Hand-over after a visit to an office furniture retailer

The customer sells to small offices and home workers. These buyers keep letter-size files, stationery and a small printer in one corner, and they want one piece of furniture for all of it: a filing cabinet with a hutch on top. It sells on price, at the lower end of the market, but should pass for wood beside a desk. We expect 10,000 a year.

**Storage**
- Letter hanging folders only: 324 mm over the hooks, 235 mm high, made for bars 305 to 315 mm apart on centres. At least 600 mm of folders in all, 20 kg, with tabs read from the front.
- Two separate supply drawers, each taking a box 280 wide, 125 high and 300 mm deep, 4 kg.
- Drawers open at least 300 mm, with a pull of no more than 50 N when loaded.
- Worktop 640 to 800 mm above the floor. It carries 22.7 kg and sags no more than 2 mm under it.
- Above the worktop, a space at least 60 mm high for loose paper, and three open compartments, each at least 200 wide, 110 high and 140 mm deep.

**Size and mass**
- At most 900 wide, 475 deep including handles, and 1,150 mm high, to stay under window sills.
- At most 65 kg empty, so that two people can shift it.

**Safety**
- Before it is fixed to anything, it must stand with the files fully drawn out and 20 kg in them.
- Once installed, it must not come over when a 25 kg child hangs on the open file drawer. Walls may be drilled. They are masonry, or have studs at 406 mm centres, some behind skirting up to 14 mm thick.

**Delivery and use**
- Ships flat. The buyer puts it together with screwdrivers, and a drill for the wall.
- Dry offices, but the floor is mopped.

# The design

The folders set the width and the box depth, so I start there. The tabs must read from the front, so the bars run front to back and each row of folders needs a bay wider than 324 mm. One row would have to be over 600 mm long, and the 475 mm depth limit rules that out. Two rows side by side need about 300 mm each. The alternative is one row across the drawer, on two long bars. It saves a partition, but the tabs then face sideways.

Two bays of 337.5 mm, a 16 mm partition, two 12 mm drawer walls, two 19.5 mm slide spaces and two 25 mm case sides make 804 mm. With a 3 mm overhang at each end the worktop is 810 mm wide.

Depth follows from stock slide lengths. A box as long as a 300 mm slide has 288 mm inside, too short for the supply box and for 600 mm of folders. A 400 mm slide makes the cabinet 481 mm deep over its handles. So the boxes and the file slides are 350 mm long, with 338 mm inside the drawers and 406 mm over the worktop. The pulls reach 25 mm past its front edge, which makes 431 mm.

**How high, and what goes where**

Even in place of the supply drawers, a second file drawer would put the worktop at 877 mm, over the limit. One wide file drawer goes below, with the two supply drawers side by side above it, and the worktop lands at 717 mm. The hutch adds an open space 210 mm high, one row of compartments 125 mm high and a ledge with a low rear rail, to 1,146 mm. A 70 mm slot would do for the loose paper, but it would leave a printer only the 230 mm of worktop in front of the hutch, too little for many. With 210 mm a printer can stand under the hutch, in a space 230 + 159 = 389 mm deep, with the paper beside it. A second row of compartments would reach 1,296 mm. The hutch is shallow, 159 mm inside, because it takes its depth from the worktop.

**Board thickness**

I choose MDF faced with a wood-look print. Veneer costs too much here, and chipboard edges crumble beside narrow grooves. Using 25 mm board for everything would be simple, but it adds about (1.13 m² × 9 mm + 0.70 m² × 13 mm) × 750 kg/m³ = 14 kg and takes the cabinet to 72 kg. So the frame is 25 mm, dividers, middle shelf, ledge rail, fronts and plinth are 16 mm, drawer walls 12 mm, drawer bottoms 4 mm and backs 3 mm. That comes to 57.3 kg.

The worktop has to stay at 25 mm. The divider under its middle stands on the middle shelf, so the two boards bend together over 754 mm. With 660,000 mm⁴ between them and a modulus of 2,500 MPa, 223 N in the middle gives 223 × 754³ / (48 × 2,500 × 660,000) = 1.2 mm. A 16 mm worktop would give 2.9 mm.

**Drawers that don't pull it over**

Buyers cram drawers, so I design for 25 kg of files and 5 kg in each supply drawer. Wooden runners would need about 0.3 × 343 N = 100 N to open the file drawer, so all the drawers run on ball slides. The file drawer and its load weigh 35 kg, and a child hanging on it makes 60. I take a quarter off the slides' rating for the wide drawer. Slides 13 mm thick, rated at 68 kg a pair, would keep only 51 kg. So the file drawer has three-rail slides 19 mm thick, rated at 60 / 0.75 = 80 kg a pair at least. They open 350 mm.

I take moments about the front glides. The empty cabinet's weight acts roughly 0.20 m behind them: 562 N × 0.20 m = 112 N m. The open file drawer takes 98 N × 0.35 m = 34, and 25 kg of files take 245 N × 0.173 m = 42. About 36 N m is left. Two-rail slides would open the supply drawers by only 260 mm, 40 mm less than asked for. If they opened 350 mm, both of them, loaded, would take 40 N m and the cabinet would fall. So the supply drawers get three-rail slides 300 mm long, which open 300 mm. Both drawers then take 31 and leave 5.

The child is a different matter. 245 N on the outer edge of the file drawer's pull, 0.386 m ahead of the glides, makes 95 N m. With the other drawers out as well, just 5 are left to hold it. A counterweight at the rear would need about 24 kg, and the cabinet would weigh 81 kg. So it is tied to the wall.

Two bought steel angles are screwed under the worktop, 406 mm apart to meet the studs, and pass through notches in the back. Their wall screws sit 644 mm above the floor and are driven from the front, through the empty supply drawer openings. With every drawer out and loaded, each screw sees (95 − 5) / 0.644 / 2 = 70 N, and each 30 × 3 mm angle bends at 70 × 48 / 45 = 75 MPa. A second pair of holes sets the angle out 16 mm to clear skirting.

**Holding the folders**

Four steel flats, 3 × 16 mm, lie in slots in the drawer's front and back. They are 305 mm apart in each bay, with their tops 260 mm above the drawer bottom. They lift out without tools.

**Joints a buyer can make**

Fifty cam fittings pull the boards together and glued dowels locate them. Screws go in where a head stays out of sight. The backs sit in grooves and keep the case and hutch square. Glue means that the cabinet won't come apart again cleanly.

In the 16 mm divider, slide screws enter 9.5 mm from both sides. They would meet if they were in line, so the two rows are staggered by 32 mm. Screw heads are 2 mm high, and each slide's middle rail passes 1 mm over them. The drawer sides run 6 mm past the back, which leaves 12 mm of board behind the screws' centres.

**Making it**

At 10,000 a year, panels are beam-sawn from faced sheet, grooved and bored on CNC machines, and edged with 1 mm PVC band. This asks for rectangles in stock thicknesses, sawn 1 mm short at each banded edge, few drill sizes, and stopped grooves that end in the cutter's radius. The boards still take 13 drill sizes, so the screws' pilot and clearance holes have to be brought down to fewer sizes. Drawer walls, partition and plinth are cut from strip already wrapped in printed foil. The foil also covers the plinth's lower edge, and nylon glides hold that edge 3 mm off a mopped floor. Pulls are lengths of one aluminium extrusion, and file rails are sawn from stock flat. Slides, fittings, angles and glides are bought.

**Order of assembly**

1. Fit bolts, dowels and slide rails to the boards.
2. Join the divider to the middle shelf, then add sides, bottom and plinth.
3. Slide in the back and lock down the worktop, with its angles already on.
4. Build the hutch, lower it onto the worktop and cover the four cams at the foot of its sides.
5. Mark and drill the wall, and drive the wall screws.
6. Build the drawers, sliding each bottom in before its back closes the box.
7. Lay in the file rails and push the drawers home.

**Check against the brief**

- Size: met, 810 × 431 × 1,146 mm.
- Mass: met, 57.3 kg.
- Folders: length met, bar spacing not yet. The 305 mm drawn is the least that the folders take, and play in the slots can make it 304.5, so the bars have to move out to about 310 mm. Pull screws stand 4 mm into the bays, which leaves 2 × 334 = 668 mm. The last 32 mm of each row sits under the pulls above and must be slid forward before it lifts out.
- Supply drawers: met, 319 × 140 × 334 mm clear. The front and the worktop's overhang take 19 mm of the 300 mm that they open, so a box 300 mm deep has to be tilted in under the worktop.
- Opening: met, 350 mm for the file drawer and 300 mm for the supply drawers.
- Opening force: to be tested. The slides' hold-in grip adds to the rolling friction.
- Worktop height: met, 717 mm.
- Worktop load: met at first by the sum above, 1.2 mm, but missed if the full 22.7 kg stays on it. With Eurocode 5's creep factor for MDF in dry rooms, 2.25, the sag grows to 1.2 × 3.25 = 3.9 mm, which also closes the 3 mm gap over the file front. The worktop or the middle shelf has to be stiffened before release. Creep over the years is to be tested.
- Paper space and compartments: met, 210 mm high, and at least 231 × 125 × 159 mm.
- Standing free with 20 kg of files drawn out: met, with about 44 N m in hand.
- Child on the drawer: the wall tie holds by the sum above. The slides then carry 60 kg, all that I allow them, and may still be damaged. That and the pull's hold in the front are to be tested, and the test has to show whether a load on the front edge asks for a higher rating.
- Walls and skirting: met, with plugs for masonry, angles 406 mm apart for studs, and 16 mm of set-out for skirting up to 14 mm.
- Flat delivery and hand tools: met, as all boards come separate and every screw, bolt and cam takes a cross-head screwdriver.
- Mopped floor: foil and glides are provided; to be tested.
- Low price: not costed.

Two other weak spots remain. Whether a printer's lid and paper trays still open under the hutch has to be tried with common small printers. And until it is fixed to the wall, the cabinet with every drawer loaded and open goes over at about 13 N on the file pull. With 28 kg crammed into the files it has nothing in hand, so the wall fixing is not optional. A bought interlock that never lets the file drawer and a supply drawer open together would rule out both cases. It takes a rod at each side, and how the rods work with these slides and pass the middle shelf has to be worked out; the model doesn't have it. Even with an interlock, a child on the file drawer would bring an unfixed cabinet over, so the wall fixing stays a must.

design.py (build123d, millimetres) builds the pieces and their assembly, and ends with product, the parts list, where each made piece names the folder of its shop programs. Its other words: bodies: what moves as one, the first standing still; joins: how the copies of a body hold; joints: a tree, each at 0 in the pose drawn; stops: copies that meet at the end of a range; order: each copy with the way it comes from, and how far; show: about six seconds of the product at work; carries: the load of its use; yearly: how many are made in a year; spec: the ratings, loads, sizes and flows of such a product.

FILE: design.py
"""Flat-pack lateral file cabinet with a cubby hutch, in melamine-faced MDF."""
from collections import defaultdict, namedtuple

from build123d import *


# Boards
THICK, PANEL, WALL = 25, 16, 12  # frame; dividers, fronts and plinth; drawer walls
BACK_T, FLOOR_T = 3, 4  # backs and drawer bottoms
BAND_T, EDGE_R = 1, 0.8  # edge band; radius of its trimmed edges, and of foil-wrapped strip
GROOVE, GROOVE_PLAY, END_PLAY = 6, 0.5, 0.5  # depth; play across and at the ends of what lies in it
TUCK = GROOVE - END_PLAY  # how far a thin panel or a rail reaches into its groove
REVEAL = 1  # step between boards that meet

# Case
WIDTH, HEIGHT = 810, 1146
DEPTH = 406
OVERHANG = 3
GLIDE_D, GLIDE_H, GLIDE_X, GLIDE_SINK = 14, 3, 370, 1  # sink: the screw's head over the floor
PLINTH_Z, SHELF_Z, TOP_Z = 81, 471, 717  # top of the plinth, underside of the shelf, top of the worktop
OUTER = WIDTH / 2 - OVERHANG
INNER = OUTER - THICK
REAR = DEPTH / 2
FRONT = OVERHANG - REAR
BACK_Y = REAR - PANEL  # front face of both backs and of the ledge rail
BASE_Z, UNDER_TOP = PLINTH_Z + THICK, TOP_Z - THICK
PLINTH_X = OUTER - THICK / 2  # the plinth sides stand under the case sides

# Hutch
CUBBY_D, CUBBY_H, SLOT_H = 159, 125, 210  # the slot takes a printer, and loose paper beside it
DIVIDER_X = 137.5
HUTCH_Y = BACK_Y - CUBBY_D - REVEAL
CUBBY_Z = TOP_Z + SLOT_H + THICK
ROOF_Z = CUBBY_Z + CUBBY_H
LEDGE_Z = ROOF_Z + THICK

# Drawers
GAP = 3
BOX_L, SMALL_H, FILE_H = 350, 154, 274  # drawer boxes
TAIL = 6  # the sides run on past the back, to leave board round its screws
BOX_LIFT, FLOOR_Z = 16, 10  # box over its opening's sill, bottom over the box's lower edge
BOX_Y = FRONT + PANEL
BOX_END = BOX_Y + BOX_L + TAIL
RAIL_T, RAIL_H, RAIL_PITCH = 3, 16, 305  # rails for letter hanging folders, the one size that the cabinet is sold for
RAIL_L = BOX_L - WALL + 2 * TUCK
PULL_L, PULL_H, PULL_DROP = 212, 10, 100  # drop: below the top of its front
PULL_X = (INNER + PANEL / 2) / 2
PULL_OUT, PULL_FOOT, PULL_WEB, PULL_LIP, PULL_R = 28, 6, 2, 2, 0.8  # section, with 20 of room for the fingers
PULL_PITCH, PULL_THREAD, PULL_CLEAR = 160, 4, 4.5  # two M4 screws at the standard 160 centres

# Places of the fittings along their joints
CASE_FIX, CASE_DOWELS = (-128, 128), (-160, 160)
HUTCH_FIX, HUTCH_DOWELS = (64, 144), (104,)
PLINTH_FIX, PLINTH_DOWELS = (-320, 0, 320), (-288, 288)
PLINTH_SIDE_FIX, PLINTH_END_FIX, PLINTH_END_DOWELS = (-64, 64), (25,), (57,)
LEDGE_DOWELS, BACK_FIX = (-224, 224), (-288, -96, 96, 288)
BOX_FIX = 40  # from a drawer wall's upper and lower edge

# Standard fittings: 15 mm cam connectors, fluted dowels, countersunk wood screws, Euro screws, ball slides
CAM_D, CAM_PLAY, CAM_SET = 15, 0.2, 24  # bore, play in it, its centre from the board's edge
CAM_LOCK = 85  # turn at which the cam's track bears on the bolt's head
CAMS = {"Cam": (12, 12.5, 8), "Drawer cam": (9.2, 9.6, 6)}  # height, depth of the bore and of the bolt's axis
BOLTS = {"Cam bolt": (7.5, 8), "Drawer cam bolt": (6.8, 7)}  # collar, edge hole
BOLT_THREAD, BOLT_IN, BOLT_PILOT, BOLT_HEAD = 6.2, 11, 5, 6.8
DOWELS, DOWEL_L, DOWEL_IN = {"Dowel": 8, "Drawer dowel": 6}, 30, 10
SCREWS = {"Case screw": (5, 50, 3.5), "Divider screw": (4, 40, 2.8), "Drawer screw": (3.5, 35, 2.5),
          "Back screw": (3, 20, 2), "Glide screw": (3, 20, 2)}  # diameter, length, pilot
EURO_D, EURO_L, EURO_HEAD, EURO_HEAD_H, EURO_PILOT = 6.3, 11, 9, 2, 5  # the one screw of all slides: blunt, flat under its head
SLIDE_L = {"File": 350, "Small": 300}
SLIDE_T, SLIDE_HOLE, SLIDE_BALL = 1.5, 6.5, 3.5
SLIDE_GAP = {"File": 19.5, "Small": 13}  # side spaces; the slides are 19.1 and 12.7 thick and float by 0.5, and are drawn filling the space
SLIDE_H = {"File": (51, 43, 35), "Small": (45, 37, 29)}  # heights of the rails, from the cabinet to the drawer
STAGE = {kind: length / 2 for kind, length in SLIDE_L.items()}  # travel of each moving rail: full extension
MIDDLE_WEB, BALL_Z, SLIDE_LIP = 4.5, 8, 11.4  # from the cabinet's side: the middle rail passes 1 over the screw heads
WALL_HOLES = {"File": (37, 165, 325), "Small": (37, 165, 261)}  # from the slide's front end, as the next two
SPARE_HOLES = {"File": (69, 197, 293), "Small": (69, 133, 229)}
BOX_HOLES = {"File": (35, 175, 315), "Small": (35, 163, 259)}
SLIDE_Y = BOX_Y + 2  # front end
TAB_L, TAB_Y = 3, 8  # the slide's stop tabs
CATCH_L, CATCH_W, CATCH_Z = 8, 5, MIDDLE_WEB + SLIDE_T  # its release catch
WASHER_D, WASHER_BORE, WASHER_T = 12, 4.3, 1  # ISO 7093 M4

# Tip restraint: two steel angles tie the worktop to the wall
BRACKET_L, BRACKET_H, BRACKET_W, BRACKET_T = 100, 60, 30, 3
BRACKET_PITCH, NOTCH_W = 406, 36  # the 16 inch pitch of wall studs; notch in the back
BRACKET_FIX, SKIRTING = (43, 75), 16  # screws from the rear edge; a second pair of holes sets the angle out over a skirting board
WALL_DROP = 48  # wall screw under the worktop, with room for the fist on a driver
BRACKET_SCREW_D, BRACKET_SCREW_L, BRACKET_PILOT = 4.2, 22, 3
WALL_SCREW_D, WALL_SCREW_L, PLUG_D, PLUG_BORE, PLUG_L = 5.5, 60, 8, 4, 50  # the plug is left out in a stud

X, Y, Z = Vector(1, 0, 0), Vector(0, 1, 0), Vector(0, 0, 1)
PLACES, BODIES, JOINS, JOINTS, STOPS = defaultdict(list), defaultdict(list), [], [], []
BOARDS = {}  # piece: its first copy
BANDS = {}  # piece: its width and length
CATCHES = defaultdict(dict)  # drawer: how its slides' catches give way as it goes in
FASTEN = defaultdict(list)  # two boards: the steps that fasten them once they have met
Group = namedtuple("Group", "name boards steps")


def fit(piece, body, at, z_dir, x_dir=None):
    """Places a copy of a piece, and gives its name."""
    PLACES[piece].append(Plane(at, x_dir=x_dir, z_dir=z_dir).location)
    BODIES[body].append(f"{piece}-{len(PLACES[piece])}")
    return BODIES[body][-1]


def step(copies, way, travel=60, **more):
    return {"put": copies, "from": way, "travel": travel, **more}


class Board:
    """A panel by its finished extent in the cabinet. It is built flat about its centre, the face with the cam bores up.
    It is sawn short by a band on each banded edge, or cut to length from strip that comes wrapped in foil."""

    def __init__(self, piece, x, y, z, face, banded=(), body="case", wrapped=False):
        self.face, self.body, self.wrapped = face, body, wrapped
        self.centre = Vector(*(sum(span) / 2 for span in (x, y, z)))
        self.extent = Vector(*(abs(b - a) for a, b in (x, y, z)))
        strips = [(self.band(edge), edge) for edge in banded]
        self.plane = Plane(self.centre, X if face.Z else Z.cross(face), face)
        self.length, self.width, self.thick = (self.size(a) for a in (self.plane.x_dir, self.plane.y_dir, face))
        self.holes, self.grooves = [], []
        self.name = fit(piece, body, self.centre, face, self.plane.x_dir)
        self.boards, self.steps = [self.name], [{"put": [self.name]}]
        for strip, edge in reversed(strips):
            self.steps.append(step([strip], edge))
            JOINS.append([strip, self.name, "glue"])
        BOARDS.setdefault(piece, self)

    def band(self, edge):
        """Sets a length of band on an edge, and takes its thickness off the board."""
        along = edge.cross(self.face)
        size = self.size(self.face), self.size(along)
        piece = "Edge band {:g}x{:g}".format(*size)
        BANDS[piece] = size
        self.centre -= edge * BAND_T / 2
        self.extent -= Vector(*map(abs, edge)) * BAND_T
        return fit(piece, self.body, self.centre + edge * self.size(edge) / 2, edge, along)

    def size(self, way):
        return abs(self.extent.dot(way))

    def local(self, point):
        return self.plane.to_local_coords(Vector(point))

    def side_toward(self, other):
        return self.face if (other.centre - self.centre).dot(self.face) > 0 else -self.face

    def bore(self, at, out, d, depth, countersink=0):
        self.holes.append((self.local(at), self.local(self.centre + out), d, depth, countersink))

    def groove(self, start, end, takes, depth=GROOVE):
        self.grooves.append((self.local(start), self.local(end), takes + GROOVE_PLAY, depth))


def joint(board, onto, cams=(), dowels=(), screws=(), screw="Case screw"):
    """The edge of a board butts on a face of another; the fittings stand at the given places along the joint."""
    into, body = onto.side_toward(board), board.body
    along = Vector(*map(abs, into.cross(board.face)))
    seam = board.centre - into * board.size(into) / 2 - along * board.centre.dot(along)
    cam, bolt, dowel = ("Drawer cam", "Drawer cam bolt", "Drawer dowel") if board.thick == WALL else ("Cam", "Cam bolt", "Dowel")
    fasten = FASTEN[frozenset((board.name, onto.name))]
    for u in cams:
        _, depth, axis = CAMS[cam]
        foot = seam + along * u + board.face * (board.thick / 2 - axis)
        top = foot + into * CAM_SET + board.face * axis
        onto.bore(foot, into, BOLT_PILOT, BOLT_IN + 1)
        board.bore(foot, -into, BOLTS[bolt][1], CAM_SET - CAM_D / 3)
        board.bore(top, board.face, CAM_D, depth)
        lock = fit(cam, body, top, board.face, (-into).rotate(Axis((0, 0, 0), board.face), -CAM_LOCK))
        onto.steps.append(step([fit(bolt, body, foot, into)], into))
        fasten.append(step([lock], board.face, 20, turn={"at": top, "axis": board.face, "angle": CAM_LOCK}))
    for u in dowels:
        foot = seam + along * u
        onto.bore(foot, into, DOWELS[dowel], DOWEL_IN + 1)
        board.bore(foot, -into, DOWELS[dowel], DOWEL_L - DOWEL_IN + 1)
        pin = fit(dowel, body, foot, into)
        board.steps.append(step([pin], -into))
        JOINS.extend([[pin, board.name, "glue"], [pin, onto.name, "glue"]])
    for u in screws:
        d, length, pilot = SCREWS[screw]
        head = seam + along * u - into * onto.thick
        onto.bore(head, -into, d + 0.5, onto.thick, countersink=2 * d)
        board.bore(seam + along * u, -into, pilot, length - onto.thick + 1)
        fasten.append(step([fit(screw, body, head, -into)], -into))


def screw_rail(board, out, z, holes):
    """Screws a slide's rail to a board; the heads lie flat on the rail's web."""
    feet = [Vector(board.centre.X, SLIDE_Y + y, z) + out * board.thick / 2 for y in holes]
    for foot in feet:
        board.bore(foot, out, EURO_PILOT, EURO_L - SLIDE_T + 0.5)
    board.steps.append(step([fit("Slide screw", board.body, foot + out * SLIDE_T, out) for foot in feet], out))


def slide(kind, wall, side):
    """A ball slide of three rails between an upright and a drawer side."""
    out, z, body = wall.side_toward(side), side.centre.Z, side.body
    place = Vector(wall.centre.X, SLIDE_Y, z) + out * wall.thick / 2, out, -Y
    run = {"type": "slide", "at": place[0] + out * SLIDE_GAP[kind] / 2, "axis": -Y, "range": [0, STAGE[kind]]}
    stage = f"{body} {'left' if out == X else 'right'} stage"
    rails = [fit(f"{kind} cabinet rail", "case", *place), fit(f"{kind} middle rail", stage, *place)]
    catch, inner = fit(f"{kind} slide catch", stage, *place), fit(f"{kind} drawer rail", body, *place)
    JOINTS.append({"name": stage, "on": "case", "moves": stage, **run})
    STOPS.append({"joint": stage, "at": STAGE[kind], "between": rails})
    wall.steps.append(step([*rails, catch], out))
    side.steps.append(step([inner], -out))
    screw_rail(wall, out, z, (WALL_HOLES if out == wall.face else SPARE_HOLES)[kind])  # staggered in the divider
    screw_rail(side, -out, z, BOX_HOLES[kind])
    CATCHES[body][catch] = out.cross(Y) * CATCH_W  # the catch swings aside and springs back; pressed, it frees the drawer
    if out == X:
        JOINTS.append({"name": body, "on": stage, "moves": body, **run})
        STOPS.append({"joint": body, "at": STAGE[kind], "between": [inner, catch]})
    else:
        JOINTS[-1]["after"] = {body: STAGE[kind]}  # its balls carry it along with the drawer, as they do the left one


def group(name, *moves):
    """Each board or group is brought in from its way, then fastened to what is there."""
    boards, steps = [], []
    for part, way in moves:
        aside = {"aside": CATCHES[part.name]} if part.name in CATCHES else {}
        steps += [{"group": part.name + " ready", "steps": part.steps}, step([f"@{part.name} ready"], way.normalized(), max(way.length, 60), **aside)]
        steps += [s for new in part.boards for old in boards for s in FASTEN[frozenset((new, old))]]
        boards += part.boards
    return Group(name, boards, steps)


# Case
FULL, BETWEEN, MIDDLE = (-REAR, REAR), (-INNER, INNER), (-PANEL / 2, PANEL / 2)
worktop = Board("Worktop", (-WIDTH / 2, WIDTH / 2), FULL, (UNDER_TOP, TOP_Z), -Z, (-Y, -X, X))
bottom = Board("Bottom", (-OUTER - REVEAL, OUTER + REVEAL), FULL, (PLINTH_Z, BASE_Z), -Z, (-Y, -X, X))
sides = [Board(name, (s * INNER, s * OUTER), (FRONT, REAR), (BASE_Z, UNDER_TOP), -X * s, [-Y])
         for name, s in (("Left side", -1), ("Right side", 1))]
shelf = Board("Middle shelf", BETWEEN, (FRONT + REVEAL, BACK_Y), (SHELF_Z, SHELF_Z + PANEL), -Z, [-Y])
divider = Board("Divider", MIDDLE, (FRONT + REVEAL, BACK_Y), (SHELF_Z + PANEL, UNDER_TOP), X, [-Y])
back = Board("Back", (-INNER - TUCK, INNER + TUCK), (BACK_Y, BACK_Y + BACK_T), (BASE_Z - TUCK, UNDER_TOP + TUCK), -Y)
for side in sides:
    joint(side, worktop, cams=CASE_FIX, dowels=CASE_DOWELS)
    joint(shelf, side, cams=CASE_FIX, dowels=CASE_DOWELS)
    joint(side, bottom, screws=CASE_FIX, dowels=CASE_DOWELS)
joint(divider, worktop, cams=CASE_FIX, dowels=CASE_DOWELS)
joint(divider, shelf, screws=CASE_FIX, dowels=CASE_DOWELS, screw="Divider screw")
joint(shelf, back, screws=BACK_FIX, screw="Back screw")

# Plinth
plinth_rails = [Board("Plinth rail", (-OUTER, OUTER), (s * FRONT, s * BOX_Y), (GLIDE_H, PLINTH_Z), Y * s, (-X, X), wrapped=True)
                for s in (1, -1)]
plinth_sides = [Board("Plinth side", (s * PLINTH_X - PANEL / 2, s * PLINTH_X + PANEL / 2), (BOX_Y, -BOX_Y), (GLIDE_H, PLINTH_Z), -X * s,
                      wrapped=True) for s in (-1, 1)]
for rail in plinth_rails:
    joint(rail, bottom, cams=PLINTH_FIX, dowels=PLINTH_DOWELS)
    for x in (-GLIDE_X, GLIDE_X):
        foot, (_, length, pilot) = Vector(x, rail.centre.Y, 0), SCREWS["Glide screw"]
        rail.bore(foot + Z * GLIDE_H, -Z, pilot, length)
        rail.steps += [step([fit("Glide", "case", foot, Z)], -Z), step([fit("Glide screw", "case", foot + Z * GLIDE_SINK, -Z)], -Z)]
for side in plinth_sides:
    joint(side, bottom, cams=PLINTH_SIDE_FIX, dowels=[0])
    for rail in plinth_rails:
        joint(side, rail, cams=PLINTH_END_FIX, dowels=PLINTH_END_DOWELS)

# Hutch
hutch_sides = [Board(name, (s * INNER, s * OUTER), (HUTCH_Y, REAR), (TOP_Z, HEIGHT), -X * s, (-Y, Z))
               for name, s in (("Hutch left side", -1), ("Hutch right side", 1))]
lower_shelf = Board("Lower shelf", BETWEEN, (HUTCH_Y + REVEAL, BACK_Y), (CUBBY_Z - THICK, CUBBY_Z), -Z, [-Y])
upper_shelf = Board("Upper shelf", BETWEEN, (HUTCH_Y + REVEAL, REAR), (ROOF_Z, LEDGE_Z), -Z, [-Y])
cubby_dividers = [Board("Cubby divider", (x - PANEL / 2, x + PANEL / 2), (HUTCH_Y + 2 * REVEAL, BACK_Y), (CUBBY_Z, ROOF_Z), X, [-Y])
                  for x in (-DIVIDER_X, DIVIDER_X)]
ledge_rail = Board("Ledge rail", BETWEEN, (BACK_Y, REAR), (LEDGE_Z, HEIGHT - REVEAL), -Y, [Z])
hutch_back = Board("Hutch back", (-INNER - TUCK, INNER + TUCK), (BACK_Y, BACK_Y + BACK_T), (TOP_Z - TUCK, ROOF_Z + TUCK), -Y)
joint(ledge_rail, upper_shelf, dowels=LEDGE_DOWELS)
joint(lower_shelf, hutch_back, screws=BACK_FIX, screw="Back screw")
covers = []
for side, cubby_divider in zip(hutch_sides, cubby_dividers):
    joint(side, worktop, cams=HUTCH_FIX, dowels=HUTCH_DOWELS)
    joint(ledge_rail, side, dowels=[ledge_rail.centre.Z])
    for board in (lower_shelf, upper_shelf):
        joint(board, side, cams=HUTCH_FIX, dowels=HUTCH_DOWELS)  # a stubby driver reaches the cams inside the cubbies
        joint(cubby_divider, board, dowels=HUTCH_FIX)
    for y in HUTCH_FIX:
        cover = fit("Cam cover", "case", Vector(0, y, TOP_Z + CAM_SET) - side.face * INNER, side.face)
        covers.append(step([cover], side.face))
        JOINS.append([cover, side.name, "glue"])

# Grooves for the backs; those that would show at an edge are stopped
GROOVE_Y = BACK_Y + (BACK_T + GROOVE_PLAY) / 2
for board, z in ((bottom, BASE_Z), (worktop, UNDER_TOP), (worktop, TOP_Z), (upper_shelf, ROOF_Z)):
    board.groove((-INNER - GROOVE, GROOVE_Y, z), (INNER + GROOVE, GROOVE_Y, z), BACK_T)
for boards, low, high in ((sides, BASE_Z, UNDER_TOP), (hutch_sides, TOP_Z, ROOF_Z)):
    for board, x in zip(boards, BETWEEN):
        board.groove((x, GROOVE_Y, low - GROOVE), (x, GROOVE_Y, high + GROOVE), BACK_T)

# The cabinet stands by itself with all drawers full and open, and is screwed to the wall against a lean or a climbing child.
# Each angle passes through a notch in the back and lies flat on the wall. The wall is marked and the screw is driven
# from the front, through the small drawer's empty opening, with the cabinet in its place
wall_steps = []
for x in (-BRACKET_PITCH / 2, BRACKET_PITCH / 2):
    heel, at_wall = Vector(x, REAR, UNDER_TOP), Vector(x, REAR, UNDER_TOP - WALL_DROP)
    feet = [heel - Y * y for y in BRACKET_FIX]
    for foot in feet:
        worktop.bore(foot, -Z, BRACKET_PILOT, BRACKET_SCREW_L - BRACKET_T + 1)
    worktop.steps += [step([fit("Wall bracket", "case", heel, Z, X)], -Z),
                      step([fit("Bracket screw", "case", foot - Z * BRACKET_T, -Z) for foot in feet], -Z)]
    back.groove((x, BACK_Y + BACK_T, UNDER_TOP + GROOVE), (x, BACK_Y + BACK_T, at_wall.Z), NOTCH_W - GROOVE_PLAY, BACK_T)
    plug, screw = fit("Wall plug", "case", at_wall, -Y), fit("Wall screw", "case", at_wall - Y * BRACKET_T, -Y)
    wall_steps += [step([plug], Y), step([screw], -Y, 2 * WALL_SCREW_L)]


def drawer(kind, body, walls, sill, head, height, pulls):
    """A drawer on its slides in the opening between two uprights. The file drawer has a partition and two bays."""
    x0, x1 = walls[0].centre.X + walls[0].thick / 2, walls[1].centre.X - walls[1].thick / 2
    left, right = x0 + SLIDE_GAP[kind] + WALL, x1 - SLIDE_GAP[kind] - WALL  # inside of the box
    end = BOX_Y + BOX_L - WALL
    low, high = span = sill + BOX_LIFT, sill + BOX_LIFT + height
    front = Board(f"{kind} front", (x0 + GAP, x1 - GAP), (FRONT, BOX_Y), (sill + GAP, head - GAP), Y, (-Z, Z, -X, X), body)
    box_sides = [Board(f"{kind} left side", (left - WALL, left), (BOX_Y, BOX_END), span, -X, body=body, wrapped=True),
                 Board(f"{kind} right side", (right, right + WALL), (BOX_Y, BOX_END), span, X, body=body, wrapped=True)]
    rear = Board(f"{kind} back", (left, right), (end, end + WALL), span, -Y, body=body, wrapped=True)
    partitions = [Board("File partition", MIDDLE, (BOX_Y, end), span, X, body=body, wrapped=True)] if kind == "File" else []
    bays = [(left, MIDDLE[0]), (MIDDLE[1], right)] if partitions else [(left, right)]
    floor_z = low + FLOOR_Z
    floors = [Board(f"{kind} bottom", (a - TUCK, b + TUCK), (BOX_Y - TUCK, end + TUCK), (floor_z, floor_z + FLOOR_T), Z, body=body)
              for a, b in bays]
    fix = low + BOX_FIX, high - BOX_FIX
    for board in box_sides + partitions:
        joint(board, front, cams=fix, dowels=[board.centre.Z])
    for wall, side in zip(walls, box_sides):
        joint(rear, side, screws=fix, screw="Drawer screw")
        slide(kind, wall, side)
    for board in partitions:
        joint(board, rear, screws=fix, screw="Drawer screw")

    z = floor_z + (FLOOR_T + GROOVE_PLAY) / 2
    bay_walls = list(zip([box_sides[0], *partitions * 2, box_sides[1]], sum(bays, ())))
    for board, y in ((front, BOX_Y), (rear, end)):
        board.groove((left - GROOVE, y, z), (right + GROOVE, y, z), FLOOR_T)
    for board, x in bay_walls:
        board.groove((x, BOX_Y - GROOVE, z), (x, BOX_END + GROOVE, z), FLOOR_T)

    z = head - GAP - PULL_DROP
    for x in pulls:
        heads = [Vector(x + s * PULL_PITCH / 2, BOX_Y, z) for s in (-1, 1)]
        for at in heads:
            front.bore(at, Y, PULL_CLEAR, PANEL)
        front.steps += [step([fit("Pull", body, (x, FRONT, z), Z, X)], -Y),
                        step([fit("Pull washer", body, at, Y) for at in heads], Y),
                        step([fit("Pull screw", body, at + Y * WASHER_T, Y) for at in heads], Y)]

    box = group(body, (front, -Y), *[(b, Y) for b in box_sides + partitions], *[(b, Y * (BOX_L + 30)) for b in floors], (rear, Y))
    # Two rails a bay run from front to back. Each is pushed into the top of its slot in the front, then dropped
    for x in [(a + b + s * RAIL_PITCH) / 2 for a, b in bays for s in (-1, 1) if partitions]:
        for board, y in ((front, BOX_Y), (rear, end)):
            board.groove((x, y, high + RAIL_H), (x, y, high - RAIL_H + (RAIL_T + GROOVE_PLAY) / 2), RAIL_T)
        bar = fit("File rail", body, (x, (BOX_Y + end) / 2, high - RAIL_H / 2), Z, Y)
        box.steps.append({"put": [bar], "path": [Z * (RAIL_H + 1), Y * 2 * GROOVE, Z * 80]})
        JOINS.extend([bar, board.name, "rests"] for board in (front, rear))
    return box

left_drawer = drawer("Small", "left drawer", (sides[0], divider), SHELF_Z + PANEL, UNDER_TOP, SMALL_H, [-PULL_X])
right_drawer = drawer("Small", "right drawer", (divider, sides[1]), SHELF_Z + PANEL, UNDER_TOP, SMALL_H, [PULL_X])
file_drawer = drawer("File", "file drawer", sides, BASE_Z, SHELF_Z, FILE_H, [-PULL_X, PULL_X])
DRAWERS = left_drawer, right_drawer, file_drawer

plinth = group("plinth", (plinth_rails[0], -Y), *[(b, Y) for b in plinth_sides], (plinth_rails[1], Y))
hutch = group("hutch", (lower_shelf, Z), *[(b, Z) for b in cubby_dividers], (upper_shelf, Z), (ledge_rail, Z),
              *zip(hutch_sides, (-X, X)), (hutch_back, -Z * 400))
case = group("case", (shelf, Z), (divider, Z), *zip(sides, (-X, X)), (bottom, -Z), (plinth, -Z), (back, Z * 620), (worktop, Z * 80))
carcass = group("carcass", (case, Z), (hutch, Z))

carcass.steps.extend(covers + wall_steps)
ORDER = group("cabinet", (carcass, Z), *[(d, -Y * (BOX_L + 50)) for d in DRAWERS]).steps


def panel(board):
    """A sawn rectangle, with its grooves and its holes."""
    with BuildPart() as part:
        with BuildSketch():
            Rectangle(board.length, board.width)
        extrude(amount=board.thick / 2, both=True)
        if board.wrapped:
            fillet(part.edges().filter_by(Axis.X), EDGE_R)
        for start, end, width, depth in board.grooves:
            with BuildSketch(Plane((start + end) / 2, end - start, Z * start.Z)):
                SlotCenterToCenter((end - start).length, width)
            extrude(amount=-depth, mode=Mode.SUBTRACT)
        for at, out, d, depth, countersink in board.holes:
            with Locations(Plane(at, z_dir=out)):
                if countersink:
                    CounterSinkHole(d / 2, countersink / 2, depth, counter_sink_angle=90)
                else:
                    Hole(d / 2, depth)
    return part.part


def make_worktop(): return panel(BOARDS["Worktop"])
def make_bottom(): return panel(BOARDS["Bottom"])
def make_left_side(): return panel(BOARDS["Left side"])
def make_right_side(): return panel(BOARDS["Right side"])
def make_middle_shelf(): return panel(BOARDS["Middle shelf"])
def make_divider(): return panel(BOARDS["Divider"])
def make_back(): return panel(BOARDS["Back"])
def make_plinth_rail(): return panel(BOARDS["Plinth rail"])
def make_plinth_side(): return panel(BOARDS["Plinth side"])
def make_hutch_left_side(): return panel(BOARDS["Hutch left side"])
def make_hutch_right_side(): return panel(BOARDS["Hutch right side"])
def make_lower_shelf(): return panel(BOARDS["Lower shelf"])
def make_upper_shelf(): return panel(BOARDS["Upper shelf"])
def make_cubby_divider(): return panel(BOARDS["Cubby divider"])
def make_ledge_rail(): return panel(BOARDS["Ledge rail"])
def make_hutch_back(): return panel(BOARDS["Hutch back"])
def make_small_front(): return panel(BOARDS["Small front"])
def make_small_left_side(): return panel(BOARDS["Small left side"])
def make_small_right_side(): return panel(BOARDS["Small right side"])
def make_small_back(): return panel(BOARDS["Small back"])
def make_small_bottom(): return panel(BOARDS["Small bottom"])
def make_file_front(): return panel(BOARDS["File front"])
def make_file_left_side(): return panel(BOARDS["File left side"])
def make_file_right_side(): return panel(BOARDS["File right side"])
def make_file_back(): return panel(BOARDS["File back"])
def make_file_bottom(): return panel(BOARDS["File bottom"])
def make_file_partition(): return panel(BOARDS["File partition"])


def make_pull():
    """A length of profile: a tapped foot, a flat top and a lip, with a finger groove underneath."""
    with BuildPart() as pull:
        with BuildSketch(Plane.YZ) as section:
            Rectangle(PULL_OUT, PULL_H, align=(Align.MAX, Align.CENTER))
            with Locations((-PULL_FOOT, -PULL_WEB)):
                Rectangle(PULL_OUT - PULL_FOOT - PULL_LIP, PULL_H, align=(Align.MAX, Align.CENTER), mode=Mode.SUBTRACT)
            fillet(section.vertices(), PULL_R)
        extrude(amount=PULL_L / 2, both=True)
        with Locations(Plane.ZX), GridLocations(0, PULL_PITCH, 1, 2):
            Hole(PULL_THREAD / 2, PULL_FOOT + PULL_R)
    return pull.part


def make_file_rail():
    with BuildPart() as rail:
        with BuildSketch(Plane.YZ):
            SlotOverall(RAIL_H, RAIL_T, rotation=90)
        extrude(amount=RAIL_L / 2, both=True)
    return rail.part


# Bought parts
def turned(outline, recess=0):
    """A round part from its half outline, with a cross recess in its top if it is driven."""
    with BuildPart() as part:
        with BuildSketch(Plane.XZ):
            with BuildLine():
                Polyline((0, outline[0][1]), *outline, (0, outline[-1][1]), close=True)
            make_face()
        revolve(axis=Axis.Z)
        if recess:
            with Locations((0, 0, outline[-1][1])), PolarLocations(0, 2, angular_range=180):
                Box(recess, recess / 4, 0.8 * recess, mode=Mode.SUBTRACT)
    return part.part


def make_edge_band(width, length):
    with BuildPart() as band:
        with BuildSketch(Plane.YZ) as section:
            Rectangle(width, BAND_T, align=(Align.CENTER, Align.MIN))
            fillet(section.vertices().group_by(Axis.Y)[-1], EDGE_R)
        extrude(amount=length / 2, both=True)
    return band.part


def make_wood_screw(name):
    d, length, _ = SCREWS[name]
    return turned([(0.15, -length), (d / 2, 1.2 * d - length), (d / 2, -d / 2), (d, 0)], recess=d)


def make_pan_screw(d, length, head, height, point):
    return turned([(d / 2 - point / 2, -length), (d / 2, point - length), (d / 2, 0), (head / 2, 0), (head / 2, height / 2), (head / 3, height)], recess=min(d, 2 * height))


def make_slide_screw():
    return make_pan_screw(EURO_D, EURO_L, EURO_HEAD, EURO_HEAD_H, point=1)


def make_pull_washer():
    with BuildPart() as washer:
        Cylinder(WASHER_D / 2, WASHER_T, align=(Align.CENTER, Align.CENTER, Align.MIN))
        fillet(washer.edges().filter_by(GeomType.CIRCLE).sort_by(Axis.Z)[-1], 0.2 * WASHER_T)
        Hole(WASHER_BORE / 2)
    return washer.part


def make_cam_bolt(name):
    """Thread, collar, shank, neck and head."""
    thread, collar, head = BOLT_THREAD / 2, BOLTS[name][0] / 2, BOLT_HEAD / 2
    return turned([(thread, -BOLT_IN), (thread, 0), (collar, 0), (collar, 1.5), (3, 1.5), (3, 14.9), (2, 15.9), (2, 19.9),
                   (head, 20.4), (head, 21.6), (2.6, 22.4)], recess=4)


def make_cam(name):
    height, _, axis = CAMS[name]
    roof, mouth = min(3, axis - 3.6), BOLT_HEAD + 0.6
    below = (Align.CENTER, Align.CENTER, Align.MAX)
    with BuildPart() as cam:
        Cylinder((CAM_D - CAM_PLAY) / 2, height, align=below)
        with Locations((1.1, 0, -roof)):  # off-centre track that draws the head in
            Cylinder(5, height, align=below, mode=Mode.SUBTRACT)
        with BuildSketch(Plane.XZ), Locations((CAM_D * 0.45, -axis)):  # slot for the bolt's neck
            Rectangle(CAM_D / 2, 4.6)
        revolve(axis=Axis.Z, revolution_arc=200, mode=Mode.SUBTRACT)
        with BuildSketch(Plane.YZ), Locations((0, -height)):  # mouth for the head, open below
            SlotCenterToCenter(2 * (height - axis), mouth, rotation=90)
        extrude(amount=CAM_D, mode=Mode.SUBTRACT)
        with PolarLocations(0, 2, angular_range=180):  # cross slot for the driver
            Box(7.5, 1.3, 1.4 * roof, mode=Mode.SUBTRACT)
    return cam.part


def make_dowel(name):
    r, low, high = DOWELS[name] / 2, -DOWEL_IN, DOWEL_L - DOWEL_IN
    return turned([(r - 1, low), (r, low + 1), (r, high - 1), (r - 1, high)])  # without its glue flutes


def make_glide():
    d, r = SCREWS["Glide screw"][0], GLIDE_D / 2
    with BuildPart() as glide:
        add(turned([(r - 1, 0), (r, 1), (r, GLIDE_H)]))
        with Locations(Plane((0, 0, GLIDE_SINK), z_dir=-Z)):
            CounterSinkHole(d / 2 + 0.25, d, GLIDE_H, counter_sink_angle=90)
    return glide.part


def make_cam_cover():
    return turned([(10, 0), (10, 0.4)])


def make_wall_bracket():
    """A bent steel angle, about its heel: the long leg lies under the worktop, the short one on the wall."""
    corner = (Align.MAX, Align.MAX)
    with BuildPart() as bracket:
        with BuildSketch(Plane.YZ) as section:
            Rectangle(BRACKET_L, BRACKET_H, align=corner)
            with Locations((-BRACKET_T, -BRACKET_T)):
                Rectangle(BRACKET_L, BRACKET_H, align=corner, mode=Mode.SUBTRACT)
            outside, inside = section.vertices().sort_by_distance((0, 0, 0))[:2]
            fillet(outside, 2 * BRACKET_T)
            fillet(inside, BRACKET_T)
        extrude(amount=BRACKET_W / 2, both=True)
        with Locations(*[(0, -y - out) for y in BRACKET_FIX for out in (0, SKIRTING)]):
            Hole(BRACKET_SCREW_D / 2 + 0.15, BRACKET_T)
        with Locations(Plane((0, 0, -WALL_DROP), z_dir=Y)):
            Hole(WALL_SCREW_D / 2 + 0.25, BRACKET_T)
    return bracket.part


def make_wall_plug():
    with BuildPart() as plug:
        add(turned([(PLUG_D / 2 - 1, -PLUG_L), (PLUG_D / 2, 4 - PLUG_L), (PLUG_D / 2, 0)]))  # without its slit and barbs
        Hole(PLUG_BORE / 2)
    return plug.part


def ball_rows(outer, inner, play=0):
    """The two rows of balls between two rails of these heights, seen from the end."""
    with BuildSketch() as rows, Locations((0, BALL_Z)), GridLocations((outer + inner) / 2 - SLIDE_T, 0, 2, 1):
        Circle(SLIDE_BALL / 2 + play)
    return rows.sketch


def slide_channel(height, web, lip, turned_in, length, holes, hole_d, tracks=None):
    """One rail of a slide: a channel whose edges turn in over the balls."""
    toward = 1 if lip > web else -1
    with BuildPart() as rail:
        with BuildSketch(Plane.YZ) as section:
            with Locations((0, (web + lip) / 2)):
                Rectangle(height, abs(lip - web))
                fillet(section.vertices().group_by(Axis.Y)[0 if lip > web else -1], SLIDE_T)
                Rectangle(height - 2 * SLIDE_T, abs(lip - web) - 2 * SLIDE_T, mode=Mode.SUBTRACT)
                with Locations((0, toward * SLIDE_T)):
                    Rectangle(height - 2 * (SLIDE_T + turned_in), abs(lip - web), mode=Mode.SUBTRACT)
            if tracks:
                add(tracks, mode=Mode.SUBTRACT)
        extrude(amount=-length)
        with Locations(*[(-x, 0, web) for x in holes]):
            Hole(hole_d / 2, 2 * SLIDE_T)
    return rail.part


def tab(front, length, low, high, width=4):
    with Locations((front, TAB_Y, low)):
        Box(length, width, high - low, align=(Align.MAX, Align.CENTER, Align.MIN))


def balls(outer, inner, front, length):
    return extrude(Plane.YZ.offset(front) * ball_rows(outer, inner), amount=-length)


def make_cabinet_rail(kind):
    length, heights = SLIDE_L[kind], SLIDE_H[kind][:2]
    with BuildPart() as rail:
        add(slide_channel(heights[0], 0, SLIDE_LIP, 1.5, length, WALL_HOLES[kind] + SPARE_HOLES[kind], SLIDE_HOLE, ball_rows(*heights, 0.05)))
        with Locations((-length, 0, 0)):  # the stop at the rear, without the rubber bumper that grips the drawer shut
            Box(TAB_L, 15, SLIDE_GAP[kind] - 0.5, align=(Align.MIN, Align.CENTER, Align.MIN))
        tab(0, TAB_L, 0, MIDDLE_WEB - 0.3)
    return rail.part


def make_middle_rail(kind):
    outer, middle, inner = SLIDE_H[kind]
    travel, holes = STAGE[kind], WALL_HOLES[kind] + SPARE_HOLES[kind]
    with BuildPart() as rail:
        add(slide_channel(middle, MIDDLE_WEB, SLIDE_LIP + 0.4, 1.5, SLIDE_L[kind] - TAB_L, holes, EURO_HEAD + 1))
        balls(outer, middle, -travel - 7, travel - 21)
        balls(middle, inner, -14, travel - 21)
        tab(-travel - TAB_L, TAB_L, SLIDE_T + 0.3, CATCH_Z)
    return rail.part


def make_drawer_rail(kind):
    heights = SLIDE_H[kind][-2:]
    with BuildPart() as rail:
        add(slide_channel(heights[1], SLIDE_GAP[kind], CATCH_Z + 0.3, 0, SLIDE_L[kind] - TAB_L, BOX_HOLES[kind], SLIDE_HOLE, ball_rows(*heights, 0.05)))
        tab(-STAGE[kind] - CATCH_L, TAB_L, CATCH_Z + 0.5, SLIDE_GAP[kind])
    return rail.part


def make_slide_catch():
    with BuildPart() as catch:
        tab(0, CATCH_L, CATCH_Z, CATCH_Z + 3, CATCH_W)  # without its spring arm and lever
    return catch.part


def copies(piece, shape):
    return [place * shape for place in PLACES[piece]]


def bands(size):
    piece = f"Edge band {size}"
    return copies(piece, make_edge_band(*BANDS[piece]))


if __name__ == "__main__":
    assembly = Compound(children=[
        *copies("Worktop", make_worktop()),  # Worktop
        *copies("Bottom", make_bottom()),  # Bottom
        *copies("Left side", make_left_side()),  # Left side
        *copies("Right side", make_right_side()),  # Right side
        *copies("Middle shelf", make_middle_shelf()),  # Middle shelf
        *copies("Divider", make_divider()),  # Divider
        *copies("Back", make_back()),  # Back
        *copies("Plinth rail", make_plinth_rail()),  # Plinth rail
        *copies("Plinth side", make_plinth_side()),  # Plinth side
        *copies("Hutch left side", make_hutch_left_side()),  # Hutch left side
        *copies("Hutch right side", make_hutch_right_side()),  # Hutch right side
        *copies("Lower shelf", make_lower_shelf()),  # Lower shelf
        *copies("Upper shelf", make_upper_shelf()),  # Upper shelf
        *copies("Cubby divider", make_cubby_divider()),  # Cubby divider
        *copies("Ledge rail", make_ledge_rail()),  # Ledge rail
        *copies("Hutch back", make_hutch_back()),  # Hutch back
        *copies("Small front", make_small_front()),  # Small front
        *copies("Small left side", make_small_left_side()),  # Small left side
        *copies("Small right side", make_small_right_side()),  # Small right side
        *copies("Small back", make_small_back()),  # Small back
        *copies("Small bottom", make_small_bottom()),  # Small bottom
        *copies("File front", make_file_front()),  # File front
        *copies("File left side", make_file_left_side()),  # File left side
        *copies("File right side", make_file_right_side()),  # File right side
        *copies("File back", make_file_back()),  # File back
        *copies("File bottom", make_file_bottom()),  # File bottom
        *copies("File partition", make_file_partition()),  # File partition
        *copies("File rail", make_file_rail()),  # File rail
        *copies("Pull", make_pull()),  # Pull
        *bands("25x810"),  # Edge band 25x810
        *bands("25x806"),  # Edge band 25x806
        *bands("25x754"),  # Edge band 25x754
        *bands("25x586"),  # Edge band 25x586
        *bands("25x405"),  # Edge band 25x405
        *bands("25x429"),  # Edge band 25x429
        *bands("25x175"),  # Edge band 25x175
        *bands("16x754"),  # Edge band 16x754
        *bands("16x748"),  # Edge band 16x748
        *bands("16x363"),  # Edge band 16x363
        *bands("16x357"),  # Edge band 16x357
        *bands("16x205"),  # Edge band 16x205
        *bands("16x197"),  # Edge band 16x197
        *bands("16x125"),  # Edge band 16x125
        *bands("16x78"),  # Edge band 16x78
        *copies("File cabinet rail", make_cabinet_rail("File")),  # File cabinet rail
        *copies("File middle rail", make_middle_rail("File")),  # File middle rail
        *copies("File drawer rail", make_drawer_rail("File")),  # File drawer rail
        *copies("File slide catch", make_slide_catch()),  # File slide catch
        *copies("Small cabinet rail", make_cabinet_rail("Small")),  # Small cabinet rail
        *copies("Small middle rail", make_middle_rail("Small")),  # Small middle rail
        *copies("Small drawer rail", make_drawer_rail("Small")),  # Small drawer rail
        *copies("Small slide catch", make_slide_catch()),  # Small slide catch
        *copies("Cam", make_cam("Cam")),  # Cam
        *copies("Drawer cam", make_cam("Drawer cam")),  # Drawer cam
        *copies("Cam bolt", make_cam_bolt("Cam bolt")),  # Cam bolt
        *copies("Drawer cam bolt", make_cam_bolt("Drawer cam bolt")),  # Drawer cam bolt
        *copies("Cam cover", make_cam_cover()),  # Cam cover
        *copies("Dowel", make_dowel("Dowel")),  # Dowel
        *copies("Drawer dowel", make_dowel("Drawer dowel")),  # Drawer dowel
        *copies("Case screw", make_wood_screw("Case screw")),  # Case screw
        *copies("Divider screw", make_wood_screw("Divider screw")),  # Divider screw
        *copies("Drawer screw", make_wood_screw("Drawer screw")),  # Drawer screw
        *copies("Slide screw", make_slide_screw()),  # Slide screw
        *copies("Pull screw", make_pan_screw(PULL_THREAD, PANEL + PULL_FOOT, head=8, height=3.1, point=0.5)),  # Pull screw
        *copies("Pull washer", make_pull_washer()),  # Pull washer
        *copies("Back screw", make_wood_screw("Back screw")),  # Back screw
        *copies("Glide", make_glide()),  # Glide
        *copies("Glide screw", make_wood_screw("Glide screw")),  # Glide screw
        *copies("Wall bracket", make_wall_bracket()),  # Wall bracket
        *copies("Bracket screw", make_pan_screw(BRACKET_SCREW_D, BRACKET_SCREW_L, head=8, height=3.5, point=3.4)),  # Bracket screw
        *copies("Wall screw", make_pan_screw(WALL_SCREW_D, WALL_SCREW_L, head=10.4, height=4.6, point=4.4)),  # Wall screw
        *copies("Wall plug", make_wall_plug()),  # Wall plug
    ])

DECOR = "#7f6a56 walnut"  # no veneer: board, strip and band are bought with the same wood-look print
BOLT = {"material": "zinc steel", "finish": "zinc steel", "grams": 6.5,
        "threads": [{"male": True, "d": BOLT_THREAD, "pitch": -2.2, "from": [0, 0, 0], "to": [0, 0, -BOLT_IN]}]}
STEEL = {"material": "zinc steel", "finish": "zinc steel"}
ACETAL = {"material": "acetal (POM)", "finish": "black plastic", "grams": 1}
FILE_SLIDE = "three-rail lateral-file ball slide 51 x 350, 19 thick, with release catch and hold-in bumper, full extension, at least 80 kg a pair, for drawers to 760 wide"
SMALL_SLIDE = "three-rail ball drawer slide 45 x 300 with release catch and hold-in bumper, full extension, opens 300, 25 kg a pair"


def drawn_out(box):
    return {j["name"]: j["range"][1] if box and j["name"].startswith(box.name) else 0 for j in JOINTS}


product = {
    "name": "Lateral file cabinet with hutch",
    "yearly": 10000,
    "pieces": {
        **{name: {"folder": name.lower().replace(" ", "_"), "material": "MDF", "finish": DECOR} for name in BOARDS},
        "File rail": {"folder": "file_rail", "material": "mild steel S235", "finish": "zinc steel"},
        "Pull": {"folder": "pull", "material": "aluminium 6063-T6", "finish": "satin aluminium"},
        **{name: {"bought": f"wood-look PVC edge band {width:g} x {BAND_T} off the roll, hot-melt glued and trimmed at the factory, {length:g} long",
                  "material": "PVC", "finish": DECOR} for name, (width, length) in BANDS.items()},
        "File cabinet rail": {"bought": FILE_SLIDE, **STEEL, "grams": 300},
        "File middle rail": {"bought": FILE_SLIDE, **STEEL, "grams": 270},
        "File drawer rail": {"bought": FILE_SLIDE, **STEEL, "grams": 231},
        "File slide catch": {"bought": FILE_SLIDE, **ACETAL},
        "Small cabinet rail": {"bought": SMALL_SLIDE, **STEEL, "grams": 234},
        "Small middle rail": {"bought": SMALL_SLIDE, **STEEL, "grams": 208},
        "Small drawer rail": {"bought": SMALL_SLIDE, **STEEL, "grams": 130},
        "Small slide catch": {"bought": SMALL_SLIDE, **ACETAL},
        "Slide screw": {"bought": f"Euro screw {EURO_D} x {EURO_L}, low pan head, for a 5 mm hole", **STEEL, "grams": 2.6,
                        "threads": [{"male": True, "d": EURO_D, "pitch": -1.8, "from": [0, 0, 0], "to": [0, 0, -EURO_L]}]},
        "Cam": {"bought": "furniture cam lock for a 15 x 12.5 bore, board 16 and over", "material": "zinc", "finish": "zinc", "grams": 7.4},
        "Drawer cam": {"bought": "furniture cam lock for a 15 x 9.6 bore, board 12", "material": "zinc", "finish": "zinc", "grams": 6},
        "Cam bolt": {"bought": "cam connector bolt 24, wood thread, 5 mm hole, for 15 mm cam", **BOLT},
        "Drawer cam bolt": {"bought": "slim cam connector bolt 24, wood thread, for a 7 mm edge hole", **BOLT},
        "Cam cover": {"bought": "self-adhesive cam cover 20 mm", "material": "PVC", "finish": DECOR, "grams": 0.2},
        **{name: {"bought": f"fluted beech furniture dowel pin {d} x {DOWEL_L}", "material": "beech", "finish": "beech"} for name, d in DOWELS.items()},
        **{name: {"bought": f"WOOD {d}x{length}"} for name, (d, length, _) in SCREWS.items()},
        "Pull screw": {"bought": "ISO7045 M4x22"},
        "Pull washer": {"bought": "large or penny washer ISO7093 M4, 12 x 1, zinc steel", "material": "mild steel", "finish": "zinc steel", "grams": 0.77},

        "Glide": {"bought": "screw-on furniture glide 14 x 3, nylon", "material": "PA6", "finish": "white plastic", "grams": 0.6},
        "Wall bracket": {"bought": f"furniture anti-tip angle bracket {BRACKET_L} x {BRACKET_H} x {BRACKET_W} x {BRACKET_T}", **STEEL, "grams": 105},
        "Bracket screw": {"bought": f"TAPPING {BRACKET_SCREW_D}x{BRACKET_SCREW_L}"},
        "Wall screw": {"bought": f"TAPPING {WALL_SCREW_D}x{WALL_SCREW_L}"},
        "Wall plug": {"bought": f"universal wall plug {PLUG_D} x {PLUG_L}, nylon", "material": "PA6", "finish": "grey plastic", "grams": 1.5},
    },
    "bodies": dict(BODIES),
    "joins": JOINS,
    "joints": JOINTS,
    "stops": STOPS,
    "order": ORDER,

    "show": [{"move": drawn_out(file_drawer), "seconds": 1.5},
             {"move": drawn_out(None), "seconds": 1.2},
             {"move": drawn_out(left_drawer), "seconds": 1},
             {"move": drawn_out(right_drawer), "seconds": 1.3},
             {"move": drawn_out(None), "seconds": 1}],
    "carries": [{"on": ["Worktop-1"], "newtons": 223},
                {"on": ["File rail-1", "File rail-2", "File rail-3", "File rail-4"], "newtons": 250},  # both bays full of paper
                {"on": ["Small bottom-1", "Small bottom-2"], "newtons": 100}, {"on": ["Lower shelf-1", "Upper shelf-1"], "newtons": 100}],
    "spec": {"size": [813, None, 1146], "grams": 57300},
}
